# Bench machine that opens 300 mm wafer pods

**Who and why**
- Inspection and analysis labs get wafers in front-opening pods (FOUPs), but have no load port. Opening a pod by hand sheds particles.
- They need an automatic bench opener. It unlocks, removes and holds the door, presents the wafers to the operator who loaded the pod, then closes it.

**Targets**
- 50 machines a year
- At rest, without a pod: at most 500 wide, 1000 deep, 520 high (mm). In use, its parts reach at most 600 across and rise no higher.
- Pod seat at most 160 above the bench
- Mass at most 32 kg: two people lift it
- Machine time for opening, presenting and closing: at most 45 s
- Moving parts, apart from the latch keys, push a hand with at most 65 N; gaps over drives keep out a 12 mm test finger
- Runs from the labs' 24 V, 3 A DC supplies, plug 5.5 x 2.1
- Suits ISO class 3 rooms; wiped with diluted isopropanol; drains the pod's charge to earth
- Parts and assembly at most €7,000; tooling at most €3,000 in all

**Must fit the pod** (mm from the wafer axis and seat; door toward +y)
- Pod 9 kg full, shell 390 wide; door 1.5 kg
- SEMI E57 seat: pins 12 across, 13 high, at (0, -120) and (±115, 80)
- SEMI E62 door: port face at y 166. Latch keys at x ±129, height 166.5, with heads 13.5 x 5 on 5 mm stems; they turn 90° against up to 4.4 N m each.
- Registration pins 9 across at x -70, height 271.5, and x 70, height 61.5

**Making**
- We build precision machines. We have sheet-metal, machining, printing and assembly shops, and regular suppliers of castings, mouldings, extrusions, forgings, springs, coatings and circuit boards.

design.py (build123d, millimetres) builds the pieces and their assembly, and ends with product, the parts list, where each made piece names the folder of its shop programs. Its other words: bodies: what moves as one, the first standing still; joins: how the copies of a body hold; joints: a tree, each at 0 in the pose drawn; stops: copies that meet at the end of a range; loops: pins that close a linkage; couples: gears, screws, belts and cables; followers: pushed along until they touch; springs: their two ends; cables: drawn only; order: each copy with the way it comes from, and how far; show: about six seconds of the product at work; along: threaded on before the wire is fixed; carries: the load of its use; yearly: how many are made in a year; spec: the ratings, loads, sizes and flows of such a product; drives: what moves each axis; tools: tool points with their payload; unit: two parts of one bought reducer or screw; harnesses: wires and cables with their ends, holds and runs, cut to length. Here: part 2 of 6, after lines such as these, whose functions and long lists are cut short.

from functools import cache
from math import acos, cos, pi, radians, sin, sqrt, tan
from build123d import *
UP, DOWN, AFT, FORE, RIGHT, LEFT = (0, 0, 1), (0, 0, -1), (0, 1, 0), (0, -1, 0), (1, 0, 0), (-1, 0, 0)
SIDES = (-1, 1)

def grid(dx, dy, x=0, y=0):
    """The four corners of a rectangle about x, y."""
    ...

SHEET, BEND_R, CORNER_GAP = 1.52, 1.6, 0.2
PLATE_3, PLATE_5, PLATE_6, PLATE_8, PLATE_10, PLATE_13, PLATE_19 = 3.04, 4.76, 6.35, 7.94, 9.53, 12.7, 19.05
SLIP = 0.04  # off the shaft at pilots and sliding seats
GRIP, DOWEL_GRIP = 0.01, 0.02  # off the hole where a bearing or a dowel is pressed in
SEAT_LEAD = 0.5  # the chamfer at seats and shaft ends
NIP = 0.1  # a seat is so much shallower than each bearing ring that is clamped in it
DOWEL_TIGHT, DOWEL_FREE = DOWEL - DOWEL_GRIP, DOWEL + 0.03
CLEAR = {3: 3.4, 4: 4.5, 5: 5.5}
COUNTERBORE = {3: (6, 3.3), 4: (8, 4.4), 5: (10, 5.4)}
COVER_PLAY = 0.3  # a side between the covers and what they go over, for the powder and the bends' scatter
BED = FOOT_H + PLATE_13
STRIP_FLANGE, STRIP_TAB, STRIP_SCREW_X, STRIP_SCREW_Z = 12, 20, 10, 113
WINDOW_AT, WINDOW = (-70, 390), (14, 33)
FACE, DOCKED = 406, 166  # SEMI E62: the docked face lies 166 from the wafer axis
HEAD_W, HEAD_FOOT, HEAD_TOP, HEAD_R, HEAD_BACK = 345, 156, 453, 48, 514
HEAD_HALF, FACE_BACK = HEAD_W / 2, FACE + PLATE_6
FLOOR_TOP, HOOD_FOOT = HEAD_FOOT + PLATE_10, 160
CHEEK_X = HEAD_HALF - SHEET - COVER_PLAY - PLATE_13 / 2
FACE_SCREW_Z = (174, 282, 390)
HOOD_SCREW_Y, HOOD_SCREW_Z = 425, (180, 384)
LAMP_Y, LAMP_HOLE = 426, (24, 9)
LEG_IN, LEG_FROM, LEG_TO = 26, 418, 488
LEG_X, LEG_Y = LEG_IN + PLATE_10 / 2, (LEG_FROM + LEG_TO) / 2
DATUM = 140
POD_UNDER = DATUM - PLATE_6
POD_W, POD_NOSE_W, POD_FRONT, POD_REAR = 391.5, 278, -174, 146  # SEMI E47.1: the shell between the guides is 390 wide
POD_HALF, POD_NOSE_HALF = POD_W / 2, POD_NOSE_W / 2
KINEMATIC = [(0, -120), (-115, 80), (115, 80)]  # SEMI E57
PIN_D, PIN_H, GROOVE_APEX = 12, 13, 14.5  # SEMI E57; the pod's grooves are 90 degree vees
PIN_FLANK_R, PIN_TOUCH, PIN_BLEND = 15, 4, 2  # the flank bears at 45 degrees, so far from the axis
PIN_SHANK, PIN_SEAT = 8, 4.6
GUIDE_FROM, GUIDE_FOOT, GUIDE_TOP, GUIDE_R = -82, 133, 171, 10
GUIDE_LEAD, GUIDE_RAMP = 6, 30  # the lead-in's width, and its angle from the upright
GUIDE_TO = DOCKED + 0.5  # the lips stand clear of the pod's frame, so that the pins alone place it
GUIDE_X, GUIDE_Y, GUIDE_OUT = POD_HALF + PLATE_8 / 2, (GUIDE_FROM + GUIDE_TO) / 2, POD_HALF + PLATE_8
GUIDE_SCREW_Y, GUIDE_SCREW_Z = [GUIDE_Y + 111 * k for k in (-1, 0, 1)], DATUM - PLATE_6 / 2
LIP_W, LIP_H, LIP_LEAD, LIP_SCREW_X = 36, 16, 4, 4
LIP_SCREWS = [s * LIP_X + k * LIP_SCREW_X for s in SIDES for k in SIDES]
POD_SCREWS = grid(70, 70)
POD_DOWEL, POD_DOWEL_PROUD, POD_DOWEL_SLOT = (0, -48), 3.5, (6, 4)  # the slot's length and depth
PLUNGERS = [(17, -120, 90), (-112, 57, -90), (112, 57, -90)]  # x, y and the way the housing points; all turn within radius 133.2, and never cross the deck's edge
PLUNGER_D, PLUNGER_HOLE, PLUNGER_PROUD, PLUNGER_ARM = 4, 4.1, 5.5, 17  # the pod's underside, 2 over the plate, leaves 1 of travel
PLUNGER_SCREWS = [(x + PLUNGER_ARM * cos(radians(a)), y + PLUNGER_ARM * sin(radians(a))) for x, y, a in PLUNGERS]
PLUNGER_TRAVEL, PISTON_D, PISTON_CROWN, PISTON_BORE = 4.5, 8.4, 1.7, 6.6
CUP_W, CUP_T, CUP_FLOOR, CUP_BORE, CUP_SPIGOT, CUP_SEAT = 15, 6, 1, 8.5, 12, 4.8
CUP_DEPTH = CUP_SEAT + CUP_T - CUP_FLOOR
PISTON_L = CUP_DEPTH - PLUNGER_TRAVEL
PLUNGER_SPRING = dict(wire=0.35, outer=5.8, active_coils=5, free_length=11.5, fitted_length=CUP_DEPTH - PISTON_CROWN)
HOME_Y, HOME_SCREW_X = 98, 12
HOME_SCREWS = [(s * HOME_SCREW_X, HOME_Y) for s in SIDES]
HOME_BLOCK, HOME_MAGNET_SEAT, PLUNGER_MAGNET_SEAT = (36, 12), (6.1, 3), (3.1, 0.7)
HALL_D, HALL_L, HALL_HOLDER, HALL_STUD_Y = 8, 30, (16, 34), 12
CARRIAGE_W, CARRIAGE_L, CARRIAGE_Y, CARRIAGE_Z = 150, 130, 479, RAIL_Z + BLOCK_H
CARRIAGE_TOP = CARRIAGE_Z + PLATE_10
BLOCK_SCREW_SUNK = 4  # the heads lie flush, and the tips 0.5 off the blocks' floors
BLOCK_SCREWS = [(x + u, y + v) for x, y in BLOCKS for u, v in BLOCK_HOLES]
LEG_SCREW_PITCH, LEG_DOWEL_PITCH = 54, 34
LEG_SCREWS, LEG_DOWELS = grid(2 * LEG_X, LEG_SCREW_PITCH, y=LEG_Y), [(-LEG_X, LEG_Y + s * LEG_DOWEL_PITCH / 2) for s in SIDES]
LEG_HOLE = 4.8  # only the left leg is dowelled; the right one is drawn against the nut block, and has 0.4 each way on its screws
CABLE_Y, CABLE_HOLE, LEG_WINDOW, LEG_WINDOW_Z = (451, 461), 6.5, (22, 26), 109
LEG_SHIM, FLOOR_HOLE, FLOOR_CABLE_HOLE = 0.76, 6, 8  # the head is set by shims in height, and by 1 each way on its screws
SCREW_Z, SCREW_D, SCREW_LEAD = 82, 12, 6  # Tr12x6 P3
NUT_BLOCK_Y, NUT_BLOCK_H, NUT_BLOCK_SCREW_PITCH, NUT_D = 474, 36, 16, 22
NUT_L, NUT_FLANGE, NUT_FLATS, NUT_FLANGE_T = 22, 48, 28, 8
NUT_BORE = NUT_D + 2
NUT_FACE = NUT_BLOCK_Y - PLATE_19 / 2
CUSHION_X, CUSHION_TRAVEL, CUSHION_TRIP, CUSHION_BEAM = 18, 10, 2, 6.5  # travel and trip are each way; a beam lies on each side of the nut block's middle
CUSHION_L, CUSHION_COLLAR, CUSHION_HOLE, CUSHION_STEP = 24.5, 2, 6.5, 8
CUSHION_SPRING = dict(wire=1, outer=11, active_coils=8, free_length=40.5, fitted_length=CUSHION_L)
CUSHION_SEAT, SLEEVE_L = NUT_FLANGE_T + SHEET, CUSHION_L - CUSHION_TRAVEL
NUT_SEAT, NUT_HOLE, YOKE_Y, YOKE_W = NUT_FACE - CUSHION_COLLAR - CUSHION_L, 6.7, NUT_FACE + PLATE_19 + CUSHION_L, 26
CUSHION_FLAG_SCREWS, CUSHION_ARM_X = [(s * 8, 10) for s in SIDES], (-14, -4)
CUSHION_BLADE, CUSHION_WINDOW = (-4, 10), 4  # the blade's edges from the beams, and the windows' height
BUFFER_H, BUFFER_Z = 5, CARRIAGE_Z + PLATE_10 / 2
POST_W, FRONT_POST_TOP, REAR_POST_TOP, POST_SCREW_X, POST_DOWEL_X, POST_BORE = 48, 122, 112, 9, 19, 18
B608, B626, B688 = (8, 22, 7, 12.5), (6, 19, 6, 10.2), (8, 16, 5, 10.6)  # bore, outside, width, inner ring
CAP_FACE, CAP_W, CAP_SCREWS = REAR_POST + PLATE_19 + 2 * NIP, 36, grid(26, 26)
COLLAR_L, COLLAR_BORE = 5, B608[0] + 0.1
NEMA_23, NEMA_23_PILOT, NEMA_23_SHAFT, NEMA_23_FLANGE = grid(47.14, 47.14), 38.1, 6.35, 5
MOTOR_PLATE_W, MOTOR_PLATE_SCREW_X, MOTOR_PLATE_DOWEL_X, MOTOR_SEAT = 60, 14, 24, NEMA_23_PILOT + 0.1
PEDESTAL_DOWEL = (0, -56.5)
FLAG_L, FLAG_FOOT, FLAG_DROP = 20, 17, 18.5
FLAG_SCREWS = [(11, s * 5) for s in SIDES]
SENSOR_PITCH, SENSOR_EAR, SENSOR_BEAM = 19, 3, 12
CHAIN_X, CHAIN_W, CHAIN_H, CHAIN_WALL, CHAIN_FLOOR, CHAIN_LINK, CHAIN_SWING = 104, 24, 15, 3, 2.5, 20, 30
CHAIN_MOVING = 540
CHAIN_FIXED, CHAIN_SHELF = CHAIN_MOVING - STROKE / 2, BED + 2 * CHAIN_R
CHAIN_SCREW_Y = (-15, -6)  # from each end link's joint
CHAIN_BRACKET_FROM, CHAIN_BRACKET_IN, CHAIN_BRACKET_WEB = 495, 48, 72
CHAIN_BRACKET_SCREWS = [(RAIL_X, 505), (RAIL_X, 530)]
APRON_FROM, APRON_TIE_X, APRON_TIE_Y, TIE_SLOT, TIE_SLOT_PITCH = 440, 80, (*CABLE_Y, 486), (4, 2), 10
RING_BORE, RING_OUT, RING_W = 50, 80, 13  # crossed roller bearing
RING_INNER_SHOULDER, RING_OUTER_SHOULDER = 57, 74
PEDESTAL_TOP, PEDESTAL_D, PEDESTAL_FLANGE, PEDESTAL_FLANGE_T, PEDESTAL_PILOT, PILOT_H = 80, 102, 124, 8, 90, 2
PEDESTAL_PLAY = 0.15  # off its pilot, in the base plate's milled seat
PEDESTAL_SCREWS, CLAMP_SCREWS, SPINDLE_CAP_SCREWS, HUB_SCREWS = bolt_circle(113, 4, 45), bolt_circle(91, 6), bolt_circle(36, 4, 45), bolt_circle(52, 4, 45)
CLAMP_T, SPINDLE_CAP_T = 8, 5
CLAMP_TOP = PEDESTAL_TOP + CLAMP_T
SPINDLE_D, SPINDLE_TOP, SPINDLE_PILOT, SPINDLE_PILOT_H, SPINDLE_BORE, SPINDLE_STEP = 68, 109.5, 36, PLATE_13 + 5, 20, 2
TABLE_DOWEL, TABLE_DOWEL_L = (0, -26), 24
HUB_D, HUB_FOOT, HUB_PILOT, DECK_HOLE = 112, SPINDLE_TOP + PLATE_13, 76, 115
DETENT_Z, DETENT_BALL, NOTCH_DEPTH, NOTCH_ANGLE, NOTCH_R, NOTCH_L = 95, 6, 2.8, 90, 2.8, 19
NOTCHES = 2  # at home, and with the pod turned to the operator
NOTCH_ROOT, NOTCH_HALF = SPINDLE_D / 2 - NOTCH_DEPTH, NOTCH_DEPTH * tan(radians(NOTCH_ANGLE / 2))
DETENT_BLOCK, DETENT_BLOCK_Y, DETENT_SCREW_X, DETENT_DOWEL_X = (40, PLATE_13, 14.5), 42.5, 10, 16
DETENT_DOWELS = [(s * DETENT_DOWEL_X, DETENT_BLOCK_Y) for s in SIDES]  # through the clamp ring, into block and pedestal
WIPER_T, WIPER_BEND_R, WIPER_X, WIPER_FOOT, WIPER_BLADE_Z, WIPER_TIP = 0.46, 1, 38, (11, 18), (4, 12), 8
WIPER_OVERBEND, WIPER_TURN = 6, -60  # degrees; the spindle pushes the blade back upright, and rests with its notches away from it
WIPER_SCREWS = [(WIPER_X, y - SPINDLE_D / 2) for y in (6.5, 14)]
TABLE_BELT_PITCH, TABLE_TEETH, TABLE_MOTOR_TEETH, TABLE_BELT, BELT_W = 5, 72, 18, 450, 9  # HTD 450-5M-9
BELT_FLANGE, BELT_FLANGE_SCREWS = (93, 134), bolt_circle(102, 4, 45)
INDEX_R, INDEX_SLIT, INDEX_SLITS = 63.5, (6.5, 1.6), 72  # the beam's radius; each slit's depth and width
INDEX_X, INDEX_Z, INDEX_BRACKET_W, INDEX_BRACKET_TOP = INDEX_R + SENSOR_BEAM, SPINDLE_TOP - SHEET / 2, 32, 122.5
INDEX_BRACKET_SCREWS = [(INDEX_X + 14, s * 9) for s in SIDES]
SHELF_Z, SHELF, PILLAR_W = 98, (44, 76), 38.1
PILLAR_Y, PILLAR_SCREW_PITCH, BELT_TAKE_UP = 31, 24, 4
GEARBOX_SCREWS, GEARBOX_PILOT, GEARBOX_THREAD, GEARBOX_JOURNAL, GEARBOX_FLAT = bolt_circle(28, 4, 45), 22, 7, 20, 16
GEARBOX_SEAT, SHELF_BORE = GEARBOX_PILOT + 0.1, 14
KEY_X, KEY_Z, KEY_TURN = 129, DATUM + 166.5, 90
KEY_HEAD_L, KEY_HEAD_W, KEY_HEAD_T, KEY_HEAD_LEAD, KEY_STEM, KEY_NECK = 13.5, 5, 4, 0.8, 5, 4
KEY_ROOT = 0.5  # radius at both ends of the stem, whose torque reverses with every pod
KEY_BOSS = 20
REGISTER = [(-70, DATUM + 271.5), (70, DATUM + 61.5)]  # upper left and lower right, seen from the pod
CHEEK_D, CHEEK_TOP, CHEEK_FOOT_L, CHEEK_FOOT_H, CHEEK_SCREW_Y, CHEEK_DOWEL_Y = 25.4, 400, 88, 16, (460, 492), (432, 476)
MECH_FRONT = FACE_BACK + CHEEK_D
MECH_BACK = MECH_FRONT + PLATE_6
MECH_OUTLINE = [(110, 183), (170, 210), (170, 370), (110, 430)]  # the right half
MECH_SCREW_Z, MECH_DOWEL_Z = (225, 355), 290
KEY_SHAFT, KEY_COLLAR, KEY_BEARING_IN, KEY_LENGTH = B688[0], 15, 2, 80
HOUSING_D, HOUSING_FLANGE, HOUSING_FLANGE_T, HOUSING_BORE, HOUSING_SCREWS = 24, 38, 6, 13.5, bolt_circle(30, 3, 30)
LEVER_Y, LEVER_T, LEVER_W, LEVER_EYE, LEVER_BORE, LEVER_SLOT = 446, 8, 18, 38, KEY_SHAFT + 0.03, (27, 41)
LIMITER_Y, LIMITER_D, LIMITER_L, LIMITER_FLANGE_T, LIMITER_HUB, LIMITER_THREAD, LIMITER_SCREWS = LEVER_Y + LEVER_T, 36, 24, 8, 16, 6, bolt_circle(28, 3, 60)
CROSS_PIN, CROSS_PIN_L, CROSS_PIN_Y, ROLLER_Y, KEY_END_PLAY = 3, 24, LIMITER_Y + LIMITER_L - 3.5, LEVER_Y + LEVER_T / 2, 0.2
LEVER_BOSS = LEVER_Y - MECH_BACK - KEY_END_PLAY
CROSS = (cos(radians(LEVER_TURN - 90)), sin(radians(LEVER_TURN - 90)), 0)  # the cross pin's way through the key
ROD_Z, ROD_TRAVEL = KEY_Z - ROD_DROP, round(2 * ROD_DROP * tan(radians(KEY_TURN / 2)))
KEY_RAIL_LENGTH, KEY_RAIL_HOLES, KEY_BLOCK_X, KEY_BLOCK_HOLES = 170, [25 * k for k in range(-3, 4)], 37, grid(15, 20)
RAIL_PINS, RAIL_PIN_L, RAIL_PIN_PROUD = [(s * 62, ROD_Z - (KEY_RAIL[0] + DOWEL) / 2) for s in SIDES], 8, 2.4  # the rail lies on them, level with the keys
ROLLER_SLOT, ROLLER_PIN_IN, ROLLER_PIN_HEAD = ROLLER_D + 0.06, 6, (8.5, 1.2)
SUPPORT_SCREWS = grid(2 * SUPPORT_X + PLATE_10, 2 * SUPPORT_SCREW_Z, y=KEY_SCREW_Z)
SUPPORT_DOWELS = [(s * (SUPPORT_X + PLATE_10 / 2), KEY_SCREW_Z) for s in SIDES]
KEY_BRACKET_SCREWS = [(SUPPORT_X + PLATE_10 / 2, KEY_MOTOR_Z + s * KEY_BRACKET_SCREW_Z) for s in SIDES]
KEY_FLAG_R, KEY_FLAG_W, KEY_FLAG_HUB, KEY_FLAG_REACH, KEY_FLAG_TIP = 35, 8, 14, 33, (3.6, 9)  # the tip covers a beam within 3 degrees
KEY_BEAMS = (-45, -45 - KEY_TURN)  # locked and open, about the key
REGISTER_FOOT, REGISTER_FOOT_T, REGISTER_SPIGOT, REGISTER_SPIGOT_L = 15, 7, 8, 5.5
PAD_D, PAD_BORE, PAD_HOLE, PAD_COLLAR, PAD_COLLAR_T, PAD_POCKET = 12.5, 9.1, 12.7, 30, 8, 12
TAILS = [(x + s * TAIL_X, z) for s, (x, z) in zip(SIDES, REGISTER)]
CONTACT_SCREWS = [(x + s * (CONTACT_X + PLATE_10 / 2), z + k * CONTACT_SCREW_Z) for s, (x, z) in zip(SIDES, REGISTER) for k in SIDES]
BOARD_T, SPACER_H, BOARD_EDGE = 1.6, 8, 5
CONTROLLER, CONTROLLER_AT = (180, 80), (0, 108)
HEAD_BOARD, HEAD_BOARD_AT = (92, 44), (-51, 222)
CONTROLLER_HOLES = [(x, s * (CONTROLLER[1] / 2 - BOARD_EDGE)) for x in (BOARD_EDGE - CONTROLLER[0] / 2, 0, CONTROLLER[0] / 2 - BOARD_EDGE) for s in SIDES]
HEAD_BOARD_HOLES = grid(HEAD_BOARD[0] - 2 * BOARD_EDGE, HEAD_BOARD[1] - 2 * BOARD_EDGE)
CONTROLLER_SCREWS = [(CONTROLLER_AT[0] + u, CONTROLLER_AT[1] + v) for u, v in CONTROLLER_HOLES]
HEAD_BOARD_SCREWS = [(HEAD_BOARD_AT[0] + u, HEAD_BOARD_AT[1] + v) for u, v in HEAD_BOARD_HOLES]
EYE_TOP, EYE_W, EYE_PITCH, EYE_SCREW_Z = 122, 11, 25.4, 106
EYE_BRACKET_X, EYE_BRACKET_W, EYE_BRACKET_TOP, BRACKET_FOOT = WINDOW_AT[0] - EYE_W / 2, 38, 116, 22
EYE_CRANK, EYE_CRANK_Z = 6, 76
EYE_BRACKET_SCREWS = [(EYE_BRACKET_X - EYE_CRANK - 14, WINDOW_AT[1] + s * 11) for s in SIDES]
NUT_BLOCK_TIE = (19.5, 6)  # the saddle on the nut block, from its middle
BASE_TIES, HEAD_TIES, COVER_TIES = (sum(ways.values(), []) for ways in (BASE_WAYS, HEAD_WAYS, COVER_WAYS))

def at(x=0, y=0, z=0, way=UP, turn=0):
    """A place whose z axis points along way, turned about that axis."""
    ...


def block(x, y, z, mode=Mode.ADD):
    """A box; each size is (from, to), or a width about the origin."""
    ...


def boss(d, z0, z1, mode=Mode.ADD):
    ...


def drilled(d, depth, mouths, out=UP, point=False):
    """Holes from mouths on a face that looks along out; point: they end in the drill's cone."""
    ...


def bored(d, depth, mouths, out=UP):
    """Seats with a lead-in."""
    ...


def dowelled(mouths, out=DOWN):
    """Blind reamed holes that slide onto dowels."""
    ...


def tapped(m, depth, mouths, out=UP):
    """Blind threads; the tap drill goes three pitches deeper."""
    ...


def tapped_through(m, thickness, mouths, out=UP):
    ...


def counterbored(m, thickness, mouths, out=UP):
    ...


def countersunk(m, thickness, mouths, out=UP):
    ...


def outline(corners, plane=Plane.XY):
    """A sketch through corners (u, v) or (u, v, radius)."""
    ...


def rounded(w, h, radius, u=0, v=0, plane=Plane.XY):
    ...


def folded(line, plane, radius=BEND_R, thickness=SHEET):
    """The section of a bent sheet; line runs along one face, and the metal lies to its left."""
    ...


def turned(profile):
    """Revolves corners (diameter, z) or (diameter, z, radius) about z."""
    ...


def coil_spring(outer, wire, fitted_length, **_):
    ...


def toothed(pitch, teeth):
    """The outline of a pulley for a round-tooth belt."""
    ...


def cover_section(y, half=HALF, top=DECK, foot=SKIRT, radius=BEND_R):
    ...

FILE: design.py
def make_door_sensor_bracket():
    # Origin: on the base plate, under the face that carries the sensor. It is cranked away from the carriage
    knee = EYE_CRANK_Z - BED
    line = [(-EYE_CRANK - BRACKET_FOOT, 0), (-EYE_CRANK, 0), (-EYE_CRANK, knee), (0, knee + EYE_CRANK / tan(radians(30))), (0, EYE_BRACKET_TOP - BED)]
    with BuildPart() as bracket:
        extrude(folded(line, Plane.XZ), EYE_BRACKET_W / 2, both=True)
        drilled(CLEAR[4], SHEET, [(x - EYE_BRACKET_X, y - WINDOW_AT[1], SHEET) for x, y in EYE_BRACKET_SCREWS])
        drilled(CLEAR[3], SHEET, [(0, s * EYE_PITCH / 2, EYE_SCREW_Z - BED) for s in SIDES], RIGHT)
    return bracket.part


def bare_board(size, holes):
    with BuildPart() as board:
        extrude(rounded(*size, 2), BOARD_T)
        drilled(3.2, BOARD_T, [(x, y, BOARD_T) for x, y in holes])
    return board.part


def make_controller_board():
    # Microcontroller, 5 V converter, stop relays and the key motor's bridge
    return bare_board(CONTROLLER, CONTROLLER_HOLES)


def make_head_board():
    # Joins the head's sensors, lamp and motor to the two chain cables
    return bare_board(HEAD_BOARD, HEAD_BOARD_HOLES)


# ---- Head slide


def make_carriage():
    # Origin: the middle of its underside
    local = lambda places, z: [(x, y - CARRIAGE_Y, z) for x, y in places]
    with BuildPart() as carriage:
        extrude(rounded(CARRIAGE_W, CARRIAGE_L, 4), PLATE_10)
        drilled(CLEAR[4], PLATE_10, local(BLOCK_SCREWS, PLATE_10))
        drilled(COUNTERBORE[4][0], BLOCK_SCREW_SUNK, local(BLOCK_SCREWS, PLATE_10))
        drilled(LEG_HOLE, PLATE_10, local(LEG_SCREWS, 0), DOWN)
        drilled(*COUNTERBORE[4], local(LEG_SCREWS, 0), DOWN)
        drilled(DOWEL_TIGHT, PLATE_10, local(LEG_DOWELS, PLATE_10))
        tapped_through(4, PLATE_10, local(CHAIN_BRACKET_SCREWS, PLATE_10))
        tapped_through(3, PLATE_10, [(x, y, PLATE_10) for x, y in FLAG_SCREWS])
    return carriage.part


def make_leg():
    """Origin: the middle of its foot."""
    height = HEAD_FOOT - LEG_SHIM - CARRIAGE_TOP
    window_y, window_z = sum(CABLE_Y) / 2 - LEG_Y, LEG_WINDOW_Z - CARRIAGE_TOP
    with BuildPart() as leg:
        block(PLATE_10, LEG_TO - LEG_FROM, (0, height))
        # the cables enter below the deck and rise inside the leg
        extrude(rounded(*LEG_WINDOW, 4, window_y, window_z, Plane.YZ), PLATE_10, both=True, mode=Mode.SUBTRACT)
        drilled(CABLE_HOLE, height - window_z, [(0, y - LEG_Y, height) for y in CABLE_Y])
        for z, out in ((0, DOWN), (height, UP)):
            tapped(4, 12, [(0, s * LEG_SCREW_PITCH / 2, z) for s in SIDES], out)
        dowelled([(0, s * LEG_DOWEL_PITCH / 2, 0) for s in SIDES])  # the top has none: there the head is set to a gauge on the kinematic pins
        drilled(CLEAR[4], PLATE_10, [(PLATE_10 / 2, NUT_BLOCK_Y - LEG_Y, SCREW_Z - CARRIAGE_TOP + s * NUT_BLOCK_SCREW_PITCH / 2) for s in SIDES], RIGHT)
    return leg.part


def make_leg_shim():
    # Origin: the middle of the leg's top. Cut in 0.3 to 1.21, and picked to bring the keys to 166.5 over the datum; it slides in past the slackened screws and the cables
    slots = [(s * LEG_SCREW_PITCH / 2, CLEAR[4]) for s in SIDES] + [(y - LEG_Y, CABLE_HOLE) for y in CABLE_Y]
    with BuildPart() as shim:
        with BuildSketch():
            RectangleRounded(PLATE_10, LEG_TO - LEG_FROM, 1)
            for y, width in slots:
                with Locations((-PLATE_10 / 2, y)):
                    SlotCenterToCenter(PLATE_10, width, mode=Mode.SUBTRACT)
        extrude(amount=LEG_SHIM)
    return shim.part


def make_nut_block():
    # Origin: its middle, on the screw's axis. It also braces the legs, and sets their distance
    with BuildPart() as nut_block:
        block(2 * LEG_IN, PLATE_19, NUT_BLOCK_H)
        bored(NUT_BORE, PLATE_19, [(0, -PLATE_19 / 2, 0)], FORE)
        drilled(CUSHION_HOLE, PLATE_19, [(s * CUSHION_X, -PLATE_19 / 2, 0) for s in SIDES], FORE)
        tapped(3, 6, [(x, y, NUT_BLOCK_H / 2) for x, y in (*grid(SENSOR_PITCH, 2 * CUSHION_BEAM), NUT_BLOCK_TIE)])
        for s in SIDES:
            tapped(4, 12, [(s * LEG_IN, 0, k * NUT_BLOCK_SCREW_PITCH / 2) for k in SIDES], (s, 0, 0))
    return nut_block.part


def make_cushion_spring():
    # The nut draws the head forward through two of these, and pushes it back through two more. A pair yields at 34 N, trips the sensor at 39 N and reaches its stop at 56 N
    return coil_spring(**CUSHION_SPRING)


def make_cushion_rod():
    # Origin: on the nut block's face; z points to the nut. One end slides in the block, and the nut's flange slides on the other as far as the step
    guide, collar, stop = CUSHION_HOLE - 0.1, CUSHION_SPRING["outer"], CUSHION_COLLAR + SLEEVE_L
    rear, front = -PLATE_19 - CUSHION_TRAVEL, NUT_FACE - NUT_SEAT + CUSHION_SEAT
    with BuildPart() as rod:
        turned([(0, rear), (guide - 0.4, rear), (guide, rear + 0.2), (guide, 0), (collar, 0), (collar, CUSHION_COLLAR), (CUSHION_STEP, CUSHION_COLLAR), (CUSHION_STEP, stop),
                (guide, stop), (guide, front - 0.2), (guide - 0.4, front), (0, front)])
        for z, out in ((rear, DOWN), (front, UP)):
            tapped(4, 9, [(0, 0, z)], out)
    return rod.part


def make_cushion_sleeve():
    # Between a cushion rod and the yoke, inside the rear spring. It stops on the nut block
    with BuildPart() as sleeve:
        boss(CUSHION_STEP, 0, SLEEVE_L)
        drilled(CLEAR[4], SLEEVE_L, [(0, 0, SLEEVE_L)])
    return sleeve.part


def make_cushion_yoke():
    # Origin: on the screw's axis. Joins both cushion rods and seats the rear springs
    with BuildPart() as yoke:
        extrude(rounded(NUT_FLANGE + 2, YOKE_W, 7), PLATE_3)
        drilled(SCREW_D + 4, PLATE_3, [(0, 0, PLATE_3)])
        drilled(CLEAR[4], PLATE_3, [(s * CUSHION_X, 0, PLATE_3) for s in SIDES])
    return yoke.part


def make_cushion_flag():
    # Origin: on the screw's axis, on the nut's flange. Each of two beams shines through a window, and goes dark when the cushion yields either way
    half, rise, (arm_from, arm_to) = NUT_FLANGE / 2, NUT_FLATS / 2, CUSHION_ARM_X
    level, middle = NUT_BLOCK_H / 2 + SENSOR_BEAM, NUT_FLANGE_T + NUT_BLOCK_Y - NUT_SEAT
    (edge, top), end = (level + z for z in CUSHION_BLADE), middle + CUSHION_BEAM + CUSHION_TRAVEL + CUSHION_TRIP
    with BuildPart() as flag:
        extrude(outline([(-half, -rise, 6), (half, -rise, 6), (half, rise, 6), (arm_to, rise, 2), (arm_to, top), (arm_from, top), (arm_from, rise, 2), (-half, rise, 6)], Plane.XZ), SHEET, FORE)
        extrude(folded([(arm_from, -SHEET), (SHEET / 2, -SHEET), (SHEET / 2, end)], Plane.XY.offset(top)), edge - top)
        for s in SIDES:
            extrude(rounded(2 * CUSHION_TRIP, CUSHION_WINDOW, 0.5, middle + s * CUSHION_BEAM, level, Plane.YZ), SHEET, both=True, mode=Mode.SUBTRACT)
        drilled(SCREW_D + 2, SHEET, [(0, 0, 0)], AFT)
        drilled(NUT_HOLE, SHEET, [(s * CUSHION_X, 0, 0) for s in SIDES], AFT)
        drilled(CLEAR[3], SHEET, [(x, 0, z) for x, z in CUSHION_FLAG_SCREWS], AFT)
    return flag.part


def post(thickness, out, top):
    """A bearing post whose face toward the carriage lies at y = 0 and looks along out."""
    back = -out[1] * thickness
    block(POST_W, (0, back), (0, top - BED))
    drilled(POST_BORE, thickness, [(0, 0, SCREW_Z - BED)], out)
    tapped_through(4, thickness, [(0, 0, BUFFER_Z - BED)], out)
    tapped(5, 11, [(s * POST_SCREW_X, back / 2, 0) for s in SIDES], DOWN)
    dowelled([(s * POST_DOWEL_X, back / 2, 0) for s in SIDES])


def make_front_post():
    # Carries the floating bearing
    with BuildPart() as front_post:
        post(PLATE_13, AFT, FRONT_POST_TOP)
        tapped_through(4, PLATE_13, [(s * STRIP_SCREW_X, 0, STRIP_SCREW_Z - BED) for s in SIDES], AFT)
        bored(B608[1] - GRIP, B608[2], [(0, 0, SCREW_Z - BED)], AFT)
    return front_post.part


def make_rear_post():
    # Carries the fixed pair of bearings
    with BuildPart() as rear_post:
        post(PLATE_19, FORE, REAR_POST_TOP)
        tapped(4, 9, [(s * STRIP_SCREW_X, PLATE_19 / 2, REAR_POST_TOP - BED) for s in SIDES])
        bored(B608[1], 2 * (B608[2] - NIP), [(0, PLATE_19, SCREW_Z - BED)], AFT)
        tapped(3, 8.5, [(x, PLATE_19, SCREW_Z - BED + z) for x, z in CAP_SCREWS], AFT)
    return rear_post.part


def make_bearing_cap():
    # Clamps the fixed pair's outer rings
    with BuildPart() as cap:
        extrude(rounded(CAP_W, CAP_W, 4), PLATE_5)
        drilled(POST_BORE, PLATE_5, [(0, 0, PLATE_5)])
        drilled(CLEAR[3], PLATE_5, [(x, y, PLATE_5) for x, y in CAP_SCREWS])
    return cap.part


def make_screw_collar():
    # Between the inner rings and the lock nut, which is set with thread lock
    with BuildPart() as collar:
        boss(SCREW_D, 0, COLLAR_L)
        drilled(COLLAR_BORE, COLLAR_L, [(0, 0, COLLAR_L)])
    return collar.part


def make_motor_plate():
    # Origin: the foot of the face that takes the NEMA 23 motor
    axis = SCREW_Z - BED
    with BuildPart() as plate:
        half = MOTOR_PLATE_W / 2
        extrude(outline([(-half, 0), (half, 0), (half, axis + half, 4), (-half, axis + half, 4)], Plane.XZ), PLATE_10, FORE)
        bored(MOTOR_SEAT, PLATE_10, [(0, 0, axis)], AFT)
        tapped_through(4, PLATE_10, [(x, 0, axis + z) for x, z in NEMA_23], AFT)
        tapped(4, 10, [(s * MOTOR_PLATE_SCREW_X, -PLATE_10 / 2, 0) for s in SIDES], DOWN)
        dowelled([(s * MOTOR_PLATE_DOWEL_X, -PLATE_10 / 2, 0) for s in SIDES])
    return plate.part


def make_slide_flag():
    # Origin: on the carriage's underside, over the blade
    with BuildPart() as flag:
        extrude(folded([(FLAG_FOOT, 0), (-SHEET / 2, 0), (-SHEET / 2, -FLAG_DROP)], Plane.XZ), FLAG_L / 2, both=True)
        drilled(CLEAR[3], SHEET, [(x, y, 0) for x, y in FLAG_SCREWS])
    return flag.part


def make_chain_bracket():
    # Origin: on the carriage's top, in the machine's middle plane, at the foot's front edge. The chain's cables are tied to its apron
    shelf, inner, outer, front = CHAIN_SHELF - CARRIAGE_TOP, CHAIN_BRACKET_WEB + 3, CHAIN_X + CHAIN_W / 2 + 1, APRON_FROM - CHAIN_BRACKET_FROM
    with BuildPart() as bracket:
        line = [(CHAIN_BRACKET_IN, 0), (CHAIN_BRACKET_WEB, 0), (CHAIN_BRACKET_WEB, shelf - SHEET), (outer, shelf - SHEET)]
        extrude(folded(line, Plane.XZ), CHAIN_MOVING - CHAIN_BRACKET_FROM - 2, AFT)
        with BuildSketch(Plane.XY.offset(shelf)):
            add(outline([(inner, 0), (inner, front, 3), (inner + 20, front, 3), (outer, front / 2, 10), (outer, 0)]))
            with Locations(*{(APRON_TIE_X, y + s * TIE_SLOT_PITCH / 2 - CHAIN_BRACKET_FROM) for y in APRON_TIE_Y for s in SIDES}):
                SlotOverall(*TIE_SLOT, mode=Mode.SUBTRACT)
        extrude(amount=-SHEET)
        drilled(CLEAR[4], SHEET, [(x, y - CHAIN_BRACKET_FROM, SHEET) for x, y in CHAIN_BRACKET_SCREWS])
        drilled(CLEAR[3], SHEET, [(CHAIN_X, CHAIN_MOVING + y - CHAIN_BRACKET_FROM, shelf) for y in CHAIN_SCREW_Y])
    return bracket.part


# ---- Turntable


def make_pedestal():
    # Origin: on the base plate
    top, seat, pilot = PEDESTAL_TOP - NIP - BED, PEDESTAL_TOP - RING_W - BED, PEDESTAL_PILOT - PEDESTAL_PLAY
    with BuildPart() as pedestal:
        turned([(RING_OUTER_SHOULDER, -PILOT_H), (pilot - 2 * SEAT_LEAD, -PILOT_H), (pilot, SEAT_LEAD - PILOT_H), (pilot, 0), (PEDESTAL_FLANGE, 0), (PEDESTAL_FLANGE, PEDESTAL_FLANGE_T),
                (PEDESTAL_D, PEDESTAL_FLANGE_T, 0.8), (PEDESTAL_D, top), (RING_OUT + 2 * SEAT_LEAD, top), (RING_OUT, top - SEAT_LEAD), (RING_OUT, seat), (RING_OUTER_SHOULDER, seat)])
        drilled(CLEAR[5], PEDESTAL_FLANGE_T, [(x, y, PEDESTAL_FLANGE_T) for x, y in PEDESTAL_SCREWS])
        tapped(4, 10, [(x, y, top) for x, y in CLAMP_SCREWS])
        dowelled([(x, y, top) for x, y in DETENT_DOWELS], UP)
        drilled(DOWEL_FREE, PEDESTAL_FLANGE_T, [(*PEDESTAL_DOWEL, PEDESTAL_FLANGE_T)])
    return pedestal.part


def make_clamp_ring():
    # Holds the table bearing's outer ring down
    with BuildPart() as ring:
        boss(PEDESTAL_D, 0, CLAMP_T)
        drilled(RING_OUTER_SHOULDER, CLAMP_T, [(0, 0, CLAMP_T)])
        counterbored(4, CLAMP_T, [(x, y, CLAMP_T) for x, y in CLAMP_SCREWS])
        tapped_through(4, CLAMP_T, [(s * DETENT_SCREW_X, DETENT_BLOCK_Y, CLAMP_T) for s in SIDES])
        drilled(DOWEL_TIGHT, CLAMP_T, [(x, y, CLAMP_T) for x, y in DETENT_DOWELS])
        with Locations(at(turn=WIPER_TURN)):
            tapped_through(3, CLAMP_T, [(x, y, CLAMP_T) for x, y in WIPER_SCREWS])
    return ring.part


def make_ground_wiper():
    # Origin: on the clamp ring, under the line on which it rubs the spindle. It leads the pod's charge past the bearing, and spans the notches
    (width, length), (low, high) = WIPER_FOOT, WIPER_BLADE_Z
    root = WIPER_X - width / 2
    with BuildPart() as wiper:
        extrude(folded([(-WIPER_T, high), (-WIPER_T, 0), (length, 0)], Plane.YZ.offset(root), WIPER_BEND_R, WIPER_T), width, RIGHT)
        extrude(outline([(root, low), (root, high), (-WIPER_TIP, high, 3), (-WIPER_TIP, low, 3)], Plane.XZ), WIPER_T, FORE)
        drilled(CLEAR[3], WIPER_T, [(x, y + SPINDLE_D / 2, WIPER_T) for x, y in WIPER_SCREWS])
    return wiper.part


def make_spindle():
    # Origin: on the shoulder that rests on the bearing
    top, foot, pilot = SPINDLE_TOP - PEDESTAL_TOP, NIP - RING_W, SPINDLE_PILOT - SLIP
    end = top + SPINDLE_PILOT_H
    notch = outline([(0, NOTCH_ROOT, NOTCH_R), (NOTCH_HALF, SPINDLE_D / 2), (-NOTCH_HALF, SPINDLE_D / 2)])
    with BuildPart() as spindle:
        turned([(SPINDLE_BORE, foot), (RING_BORE - 2 * SEAT_LEAD, foot), (RING_BORE, foot + SEAT_LEAD), (RING_BORE, 0), (RING_INNER_SHOULDER, 0), (RING_INNER_SHOULDER, SPINDLE_STEP),
                (SPINDLE_D, SPINDLE_STEP), (SPINDLE_D, top), (pilot, top), (pilot, end - SEAT_LEAD), (pilot - 2 * SEAT_LEAD, end), (SPINDLE_BORE, end)])
        with BuildSketch(Plane.XY.offset(top)), PolarLocations(0, NOTCHES):
            add(notch)
        extrude(amount=-NOTCH_L, mode=Mode.SUBTRACT)
        tapped(4, 9, [(x, y, foot) for x, y in SPINDLE_CAP_SCREWS], DOWN)
        tapped(5, 11, [(x, y, top) for x, y in HUB_SCREWS])
        dowelled([(*TABLE_DOWEL, top)], UP)
    return spindle.part


def make_spindle_cap():
    # Clamps the table bearing's inner ring from below
    with BuildPart() as cap:
        boss(RING_INNER_SHOULDER, 0, SPINDLE_CAP_T)
        drilled(CLEAR[4], SPINDLE_CAP_T, [(x, y, SPINDLE_CAP_T) for x, y in SPINDLE_CAP_SCREWS])
    return cap.part


def make_table_pulley():
    # HTD 5M
    with BuildPart() as pulley:
        extrude(toothed(TABLE_BELT_PITCH, TABLE_TEETH), PLATE_13)
        drilled(SPINDLE_PILOT, PLATE_13, [(0, 0, PLATE_13)])
        drilled(CLEAR[5], PLATE_13, [(x, y, PLATE_13) for x, y in HUB_SCREWS])
        tapped_through(3, PLATE_13, [(x, y, PLATE_13) for x, y in BELT_FLANGE_SCREWS])
        drilled(DOWEL_TIGHT, PLATE_13, [(*TABLE_DOWEL, PLATE_13)])  # one dowel drives hub and spindle, and times the pod plate to the home notch
    return pulley.part


def make_belt_flange():
    # Keeps the belt from working down off the table pulley. A slit's edge gives the table's angle to 0.03 degrees, and one is due every 5 degrees, or 0.11 s
    (bore, outside), (depth, width) = BELT_FLANGE, INDEX_SLIT
    with BuildPart() as flange:
        with BuildSketch():
            Circle(outside / 2)
            with PolarLocations(outside / 2, INDEX_SLITS):
                SlotOverall(2 * depth, width, mode=Mode.SUBTRACT)
        extrude(amount=SHEET)
        drilled(bore, SHEET, [(0, 0, SHEET)])
        drilled(CLEAR[3], SHEET, [(x, y, SHEET) for x, y in BELT_FLANGE_SCREWS])
    return flange.part


def make_index_bracket():
    # Origin: the foot of the face that carries the index sensor
    with BuildPart() as bracket:
        extrude(folded([(0, INDEX_BRACKET_TOP - BED), (0, 0), (BRACKET_FOOT, 0)], Plane.XZ), INDEX_BRACKET_W / 2, both=True)
        drilled(CLEAR[4], SHEET, [(x - INDEX_X, y, SHEET) for x, y in INDEX_BRACKET_SCREWS])
        drilled(CLEAR[3], SHEET, [(0, 0, INDEX_Z - BED + s * SENSOR_PITCH / 2) for s in SIDES], LEFT)
    return bracket.part


def make_table_hub():
    # Rises through the deck and carries the pod plate
    top, pilot = POD_UNDER - HUB_FOOT, HUB_PILOT - SLIP
    end = top + PILOT_H
    with BuildPart() as hub:
        turned([(SPINDLE_PILOT, SEAT_LEAD), (SPINDLE_PILOT + 2 * SEAT_LEAD, 0), (HUB_D, 0), (HUB_D, top), (pilot, top), (pilot, end - SEAT_LEAD), (pilot - 2 * SEAT_LEAD, end), (SPINDLE_PILOT, end)])
        counterbored(5, end, [(x, y, end) for x, y in HUB_SCREWS])
        drilled(DOWEL_FREE, end, [(*TABLE_DOWEL, end)])
        tapped_through(4, top, [(x, y, top) for x, y in POD_SCREWS])
        drilled(DOWEL_TIGHT, top, [(*POD_DOWEL, top)])
    return hub.part


def make_detent_block():
    # Origin: the middle of its foot. Holds the ball plunger
    width, depth, height = DETENT_BLOCK
    with BuildPart() as holder:
        block(width, depth, (0, height))
        tapped_through(10, depth, [(0, depth / 2, DETENT_Z - CLAMP_TOP)], AFT)
        drilled(CLEAR[4], height, [(s * DETENT_SCREW_X, 0, height) for s in SIDES])
        drilled(DOWEL_FREE, height, [(s * DETENT_DOWEL_X, 0, height) for s in SIDES])
    return holder.part


def make_home_sensor_arm():
    # Origin: the middle of the detent block's top. Sensor and detent keep their setting when the cover comes off
    half, edge, reach, end = DETENT_BLOCK[0] / 2, DETENT_BLOCK[1] / 2, HOME_Y - DETENT_BLOCK_Y, 10
    with BuildPart() as arm:
        side = [(half, -edge, 2), (half, edge, 10), (end, reach + end, 6)]
        extrude(outline(side + [(-x, *rest) for x, *rest in side[::-1]]), PLATE_3)
        drilled(CLEAR[4], PLATE_3, [(s * DETENT_SCREW_X, 0, PLATE_3) for s in SIDES])
        drilled(HALL_D + 0.3, PLATE_3, [(0, reach, PLATE_3)])
        drilled(12, PLATE_3, [(0, min(y for _, y in CONTROLLER_SCREWS) - DETENT_BLOCK_Y, PLATE_3)])  # for the key to the controller's screw
    return arm.part


def make_motor_pillar():
    # Origin: the middle of its foot
    height = SHELF_Z - BED
    with BuildPart() as pillar:
        block(PILLAR_W, PLATE_10, (0, height))
        for z, out in ((0, DOWN), (height, UP)):
            tapped(4, 10, [(s * PILLAR_SCREW_PITCH / 2, 0, z) for s in SIDES], out)
    return pillar.part


def make_motor_shelf():
    # Origin: on the gearbox's face. Its slots tension the table belt
    with BuildPart() as shelf:
        with BuildSketch():
            RectangleRounded(*SHELF, 4)
            with Locations(*grid(PILLAR_SCREW_PITCH, 2 * PILLAR_Y)):
                SlotCenterToCenter(BELT_TAKE_UP, CLEAR[4], mode=Mode.SUBTRACT)
        extrude(amount=PLATE_5)
        bored(GEARBOX_SEAT, PILOT_H + 0.2, [(0, 0, 0)], DOWN)
        drilled(SHELF_BORE, PLATE_5, [(0, 0, PLATE_5)])
        countersunk(3, PLATE_5, [(x, y, PLATE_5) for x, y in GEARBOX_SCREWS])
    return shelf.part

def make_pod_plate():
    """Origin: on the wafer axis, in the horizontal datum plane."""
    top = lambda places: [(x, y, 0) for x, y, *_ in places]
    with BuildPart() as plate:
        side = [(POD_NOSE_HALF, POD_FRONT, 6), (POD_HALF, GUIDE_FROM), (POD_HALF, GUIDE_TO), (GUIDE_OUT - LIP_W, GUIDE_TO), (GUIDE_OUT - LIP_W, POD_REAR, 7)]
        extrude(outline(side + [(-x, *rest) for x, *rest in side[::-1]]), -PLATE_6)
        bored(HUB_PILOT, PILOT_H + 0.2, [(0, 0, -PLATE_6)], DOWN)
        with BuildSketch(Plane.XY.offset(-PLATE_6)), Locations(POD_DOWEL):  # the hub's dowel brings it back to the same angle
            SlotOverall(POD_DOWEL_SLOT[0], DOWEL_FREE, rotation=90)
        extrude(amount=POD_DOWEL_SLOT[1], mode=Mode.SUBTRACT)
        countersunk(4, PLATE_6, top(POD_SCREWS))
        drilled(PIN_SHANK, PIN_SEAT, top(KINEMATIC))
        drilled(CLEAR[4], PLATE_6, top(KINEMATIC))
        drilled(PLUNGER_HOLE, PLATE_6, top(PLUNGERS))
        drilled(CUP_SPIGOT, CUP_SEAT, [(x, y, -PLATE_6) for x, y, _ in PLUNGERS], DOWN)
        tapped_through(3, PLATE_6, top(PLUNGER_SCREWS + HOME_SCREWS))
        for s in SIDES:
            tapped(3, 9, [(s * POD_HALF, y, GUIDE_SCREW_Z - DATUM) for y in GUIDE_SCREW_Y], (s, 0, 0))
        tapped(3, 8, [(x, GUIDE_TO, GUIDE_SCREW_Z - DATUM) for x in LIP_SCREWS], AFT)
    return plate.part


def make_pod_guide():
    """Origin: the middle of its foot."""
    half, height, face = (GUIDE_TO - GUIDE_FROM) / 2, GUIDE_TOP - GUIDE_FOOT, PLATE_8 / 2
    with BuildPart() as guide:
        extrude(outline([(-half, 0), (half, 0), (half, height, GUIDE_R), (-half, height, GUIDE_R)], Plane.YZ), face, both=True)
        lead_in = outline([(-face, height - GUIDE_LEAD / tan(radians(GUIDE_RAMP))), (GUIDE_LEAD - face, height), (-face, height)], Plane.XZ)
        extrude(lead_in, half, both=True, mode=Mode.SUBTRACT)
        drilled(CLEAR[3], PLATE_8, [(face, y - GUIDE_Y, GUIDE_SCREW_Z - GUIDE_FOOT) for y in GUIDE_SCREW_Y], RIGHT)
    return guide.part


def make_pod_lip():
    """Origin: the middle of its lower front edge. Keeps the shell back while the door is drawn."""
    with BuildPart() as lip:
        extrude(rounded(LIP_W, LIP_H, 1, v=LIP_H / 2, plane=Plane.XZ), PLATE_6, AFT)
        lead_in = outline([(0, LIP_H - LIP_LEAD), (LIP_LEAD, LIP_H), (0, LIP_H)], Plane.YZ)
        extrude(lead_in, LIP_W / 2, both=True, mode=Mode.SUBTRACT)
        drilled(CLEAR[3], PLATE_6, [(s * LIP_SCREW_X, 0, GUIDE_SCREW_Z - GUIDE_FOOT) for s in SIDES], FORE)
    return lip.part


def make_kinematic_pin():
    """SEMI E57. Origin: in the horizontal datum plane."""
    shank, foot, slant = PIN_SHANK - 0.02, 0.2 - PIN_SEAT, PIN_FLANK_R * sin(radians(45))
    with BuildPart() as pin:
        with BuildSketch(Plane.XZ) as section:
            Rectangle(PIN_D / 2, PIN_H, align=Align.MIN)
            with Locations((PIN_TOUCH - slant, GROOVE_APEX - PIN_TOUCH - slant)):
                Circle(PIN_FLANK_R, mode=Mode.INTERSECT)
            fillet(section.edges().filter_by(GeomType.CIRCLE).vertices(), PIN_BLEND)
        revolve(axis=Axis.Z)
        turned([(0, foot), (shank - 0.6, foot), (shank, foot + 0.3), (shank, 0), (0, 0)])
        tapped(4, 9.5, [(0, 0, foot)], DOWN)  # it leaves the dome solid
    return pin.part


def make_seat_plunger():
    """Origin: on top of its piston, whose skirt runs in the housing and keeps the pin from cocking."""
    tip, (seat, depth) = PLATE_6 - CUP_SEAT + PLUNGER_PROUD, PLUNGER_MAGNET_SEAT
    with BuildPart() as plunger:
        turned([(0, -PISTON_L), (PISTON_D, -PISTON_L, 0.4), (PISTON_D, 0), (PLUNGER_D, 0), (PLUNGER_D, tip, 1.5), (0, tip)])
        drilled(PISTON_BORE, PISTON_L - PISTON_CROWN, [(0, 0, -PISTON_L)], DOWN)  # for the spring
        drilled(seat, depth, [(0, 0, -PISTON_CROWN)], DOWN)  # the magnet's seat
    return plunger.part


def make_plunger_housing():
    # Origin: on the pod plate's underside, on the plunger's axis
    with BuildPart() as housing:
        with BuildSketch():
            with Locations((PLUNGER_ARM / 2, 0)):
                SlotCenterToCenter(PLUNGER_ARM, CUP_W)
        extrude(amount=-CUP_T)
        boss(CUP_SPIGOT - SLIP, 0, CUP_SEAT - 0.3)
        drilled(CUP_BORE, CUP_DEPTH, [(0, 0, CUP_SEAT)])
        countersunk(3, CUP_T, [(PLUNGER_ARM, 0, -CUP_T)], DOWN)
    return housing.part


def make_plunger_spring():
    # Lifts the seat plunger with 0.5 to 1 N
    return coil_spring(**PLUNGER_SPRING)


def make_home_block():
    # Origin: on the pod plate's underside. Carries the home magnet
    with BuildPart() as holder:
        extrude(rounded(*HOME_BLOCK, 3), -CUP_T)
        drilled(*HOME_MAGNET_SEAT, [(0, 0, -CUP_T)], DOWN)
        countersunk(3, CUP_T, [(s * HOME_SCREW_X, 0, -CUP_T) for s in SIDES], DOWN)
    return holder.part


# ---- Head


def make_head_floor():
    """Origin: the middle of its lower front edge. The hood stands in the rebate."""
    depth = HEAD_BACK - FACE_BACK
    with BuildPart() as floor:
        block(2 * HEAD_HALF, (0, depth), (0, HOOD_FOOT - HEAD_FOOT))
        block(2 * (HEAD_HALF - SHEET - COVER_PLAY), (0, depth - SHEET - COVER_PLAY), (0, PLATE_10))
        drilled(FLOOR_HOLE, PLATE_10, [(x, y - FACE_BACK, PLATE_10) for x, y in LEG_SCREWS])
        drilled(FLOOR_CABLE_HOLE, PLATE_10, [(LEG_X, y - FACE_BACK, PLATE_10) for y in CABLE_Y])
        tapped_through(5, PLATE_10, [(s * CHEEK_X, y - FACE_BACK, PLATE_10) for s in SIDES for y in CHEEK_SCREW_Y])
        drilled(DOWEL_TIGHT, PLATE_10, [(s * CHEEK_X, y - FACE_BACK, PLATE_10) for s in SIDES for y in CHEEK_DOWEL_Y])
    return floor.part


def make_cheek():
    # Origin: the middle of its lower front edge. Joins floor, face plate, mechanism plate and hood
    height = CHEEK_TOP - FLOOR_TOP
    with BuildPart() as cheek:
        side = [(0, 0), (CHEEK_FOOT_L, 0), (CHEEK_FOOT_L, CHEEK_FOOT_H, 2), (CHEEK_D, CHEEK_FOOT_H, 14), (CHEEK_D, height), (0, height)]
        extrude(outline(side, Plane.YZ), PLATE_13 / 2, both=True)
        tapped(4, 11, [(0, 0, z - FLOOR_TOP) for z in FACE_SCREW_Z], FORE)
        tapped(4, 11, [(0, CHEEK_D, z - FLOOR_TOP) for z in MECH_SCREW_Z], AFT)
        tapped_through(3, PLATE_13, [(PLATE_13 / 2, HOOD_SCREW_Y - FACE_BACK, z - FLOOR_TOP) for z in HOOD_SCREW_Z], RIGHT)
        drilled(CLEAR[5], CHEEK_FOOT_H, [(0, y - FACE_BACK, CHEEK_FOOT_H) for y in CHEEK_SCREW_Y])
        dowelled([(0, y - FACE_BACK, 0) for y in CHEEK_DOWEL_Y])
        dowelled([(0, CHEEK_D, MECH_DOWEL_Z - FLOOR_TOP)], AFT)
    return cheek.part


def head_outline(foot, inset=0):
    """About the middle between the keys."""
    half, top, radius = HEAD_HALF - inset, HEAD_TOP - KEY_Z - inset, HEAD_R - inset
    return outline([(-half, foot - KEY_Z), (half, foot - KEY_Z), (half, top, radius), (-half, top, radius)], Plane.XZ)


def on_front(places):
    """Mouths on the front of an upright plate whose origin lies between the keys."""
    return [(x, 0, z - KEY_Z) for x, z, *_ in places]


def make_face_plate():
    """SEMI E62 port door. Origin: on its face, between the keys."""
    with BuildPart() as plate:
        extrude(head_outline(HEAD_FOOT), PLATE_6, AFT)
        drilled(KEY_BOSS, PLATE_6, on_front([(s * KEY_X, KEY_Z) for s in SIDES]), FORE)
        drilled(PAD_HOLE, PLATE_6, on_front(REGISTER), FORE)
        countersunk(4, PLATE_6, on_front([(s * CHEEK_X, z) for s in SIDES for z in FACE_SCREW_Z]), FORE)
    return plate.part


def make_hood():
    """Origin: on its front edge's plane, between the keys."""
    with BuildPart() as hood:
        extrude(cover_section(0, HEAD_HALF, HEAD_TOP - KEY_Z, HOOD_FOOT - KEY_Z, HEAD_R - SHEET), HEAD_BACK - FACE_BACK, AFT)
        with Locations((0, LAMP_Y - FACE_BACK, HEAD_TOP - KEY_Z)):
            Box(*LAMP_HOLE, 2 * SHEET, mode=Mode.SUBTRACT)
        for s in SIDES:
            drilled(CLEAR[3], SHEET, [(s * HEAD_HALF, HOOD_SCREW_Y - FACE_BACK, z - KEY_Z) for z in HOOD_SCREW_Z], (s, 0, 0))
    return hood.part


def make_hood_back():
    # Origin: on its outer face, between the keys. TIG welded into the hood and dressed
    with BuildPart() as back:
        extrude(head_outline(HOOD_FOOT, SHEET), SHEET, FORE)
    return back.part


def make_mechanism_plate():
    # Origin: on its front, between the keys. The whole key drive is built on it
    with BuildPart() as plate:
        with BuildSketch(Plane.XZ):
            add(outline([(s * x, z - KEY_Z, 6) for s in SIDES for x, z in MECH_OUTLINE[::s]]))
            with Locations(*[(x, z - KEY_Z) for x, z in KEY_BRACKET_SCREWS]):
                SlotCenterToCenter(BELT_TAKE_UP, CLEAR[4], rotation=90, mode=Mode.SUBTRACT)  # these tension the belt
        extrude(amount=-PLATE_6)
        bored(KEY_BOSS, PLATE_6, on_front([(s * KEY_X, KEY_Z) for s in SIDES]), FORE)
        drilled(DOWEL_TIGHT, PLATE_6, on_front([(s * CHEEK_X, MECH_DOWEL_Z) for s in SIDES] + SUPPORT_DOWELS + RAIL_PINS), FORE)
        countersunk(3, PLATE_6, [(s * KEY_X + u, PLATE_6, -v) for s in SIDES for u, v in HOUSING_SCREWS], AFT)
        drilled(REGISTER_SPIGOT, PLATE_6, on_front(REGISTER), FORE)
        drilled(CLEAR[4], PLATE_6, on_front([(s * CHEEK_X, z) for s in SIDES for z in MECH_SCREW_Z] + SUPPORT_SCREWS + TAILS), FORE)
        drilled(CLEAR[3], PLATE_6, on_front(CONTACT_SCREWS), FORE)
        ears = [KEY_FLAG_R + s * SENSOR_PITCH / 2 for s in SIDES]
        sensors = [(s * KEY_X + r * cos(radians(a)), KEY_Z - r * sin(radians(a))) for s in SIDES for a in KEY_BEAMS for r in ears]
        tapped_through(3, PLATE_6, on_front([(x, ROD_Z) for x in KEY_RAIL_HOLES] + sensors + HEAD_BOARD_SCREWS + HEAD_TIES), FORE)
    return plate.part


def make_key_housing():
    # Origin: in the face's plane
    nose, seat, end, spigot = PLATE_6 + 0.5, MECH_FRONT - FACE, MECH_BACK - FACE, KEY_BOSS - SLIP
    bearing_d, bearing_w = B688[1] - GRIP, B688[2]
    with BuildPart() as housing:
        turned([(bearing_d, 0.3), (bearing_d + 0.6, 0), (spigot - 0.6, 0), (spigot, 0.3), (spigot, nose), (HOUSING_D, nose), (HOUSING_D, seat - HOUSING_FLANGE_T, 0.8), (HOUSING_FLANGE, seat - HOUSING_FLANGE_T), (HOUSING_FLANGE, seat),
                (spigot, seat), (spigot, end - 0.3), (spigot - 0.6, end), (bearing_d + 0.6, end), (bearing_d, end - 0.3), (bearing_d, end - bearing_w), (HOUSING_BORE, end - bearing_w),
                (HOUSING_BORE, KEY_BEARING_IN + bearing_w), (bearing_d, KEY_BEARING_IN + bearing_w)])
        tapped_through(3, HOUSING_FLANGE_T, [(x, y, seat) for x, y in HOUSING_SCREWS])
    return housing.part


def latch_key_blank():
    tip, shoulder = -KEY_NECK - KEY_HEAD_T, B688[3] - 0.4
    with BuildPart() as blank:
        turned([(0, tip), (KEY_HEAD_L, tip, 1), (KEY_HEAD_L, -KEY_NECK, 0.5), (KEY_STEM, -KEY_NECK, KEY_ROOT), (KEY_STEM, 0, KEY_ROOT), (KEY_COLLAR, 0), (KEY_COLLAR, KEY_BEARING_IN - 0.5),
                (shoulder, KEY_BEARING_IN - 0.5), (shoulder, KEY_BEARING_IN), (KEY_SHAFT, KEY_BEARING_IN), (KEY_SHAFT, KEY_LENGTH - 0.5), (KEY_SHAFT - 1, KEY_LENGTH), (0, KEY_LENGTH)])
    return blank.part


def make_latch_key():
    """SEMI E62 latch key. Origin: in the face's plane; z points into the head."""
    blank, tip, flat = latch_key_blank(), -KEY_NECK - KEY_HEAD_T, KEY_HEAD_W / 2
    waste = [(flat - KEY_HEAD_LEAD, tip), (KEY_HEAD_L, tip), (KEY_HEAD_L, KEY_ROOT - KEY_NECK), (flat, KEY_ROOT - KEY_NECK), (flat, tip + KEY_HEAD_LEAD)]
    with BuildPart() as key:
        add(blank)
        for s in SIDES:  # two flats with lead-ins leave the T
            extrude(outline([(s * x, z) for x, z in waste], Plane.XZ), KEY_HEAD_L / 2, both=True, mode=Mode.SUBTRACT)
        drilled(CROSS_PIN - DOWEL_GRIP, KEY_SHAFT, [(KEY_SHAFT / 2 * CROSS[0], KEY_SHAFT / 2 * CROSS[1], CROSS_PIN_Y - FACE)], CROSS)
        tapped(3, 6, [(0, 0, KEY_LENGTH)])
    return key.part


def make_key_lever():
    # Origin: on the key's axis, on the arm's front face; the slot runs along x. It runs free on the key, and turns it through the torque limiter
    with BuildPart() as lever:
        with BuildSketch() as sketch:
            Circle(LEVER_EYE / 2)
            with Locations((LEVER_SLOT[1] / 2, 0)):
                SlotCenterToCenter(LEVER_SLOT[1], LEVER_W)
            fillet(sketch.vertices().filter_by_position(Axis.X, 0, LEVER_EYE / 2), 7)
            with Locations((sum(LEVER_SLOT) / 2, 0)):
                SlotCenterToCenter(LEVER_SLOT[1] - LEVER_SLOT[0], ROLLER_SLOT, mode=Mode.SUBTRACT)
        extrude(amount=LEVER_T)
        boss(B688[3] - 0.2, -LEVER_BOSS, 0)  # bears on the inner ring when the door pulls
        drilled(LEVER_BORE, LEVER_T + LEVER_BOSS, [(0, 0, LEVER_T)])
        countersunk(3, LEVER_T, [(x, y, 0) for x, y in LIMITER_SCREWS], DOWN)
    return lever.part
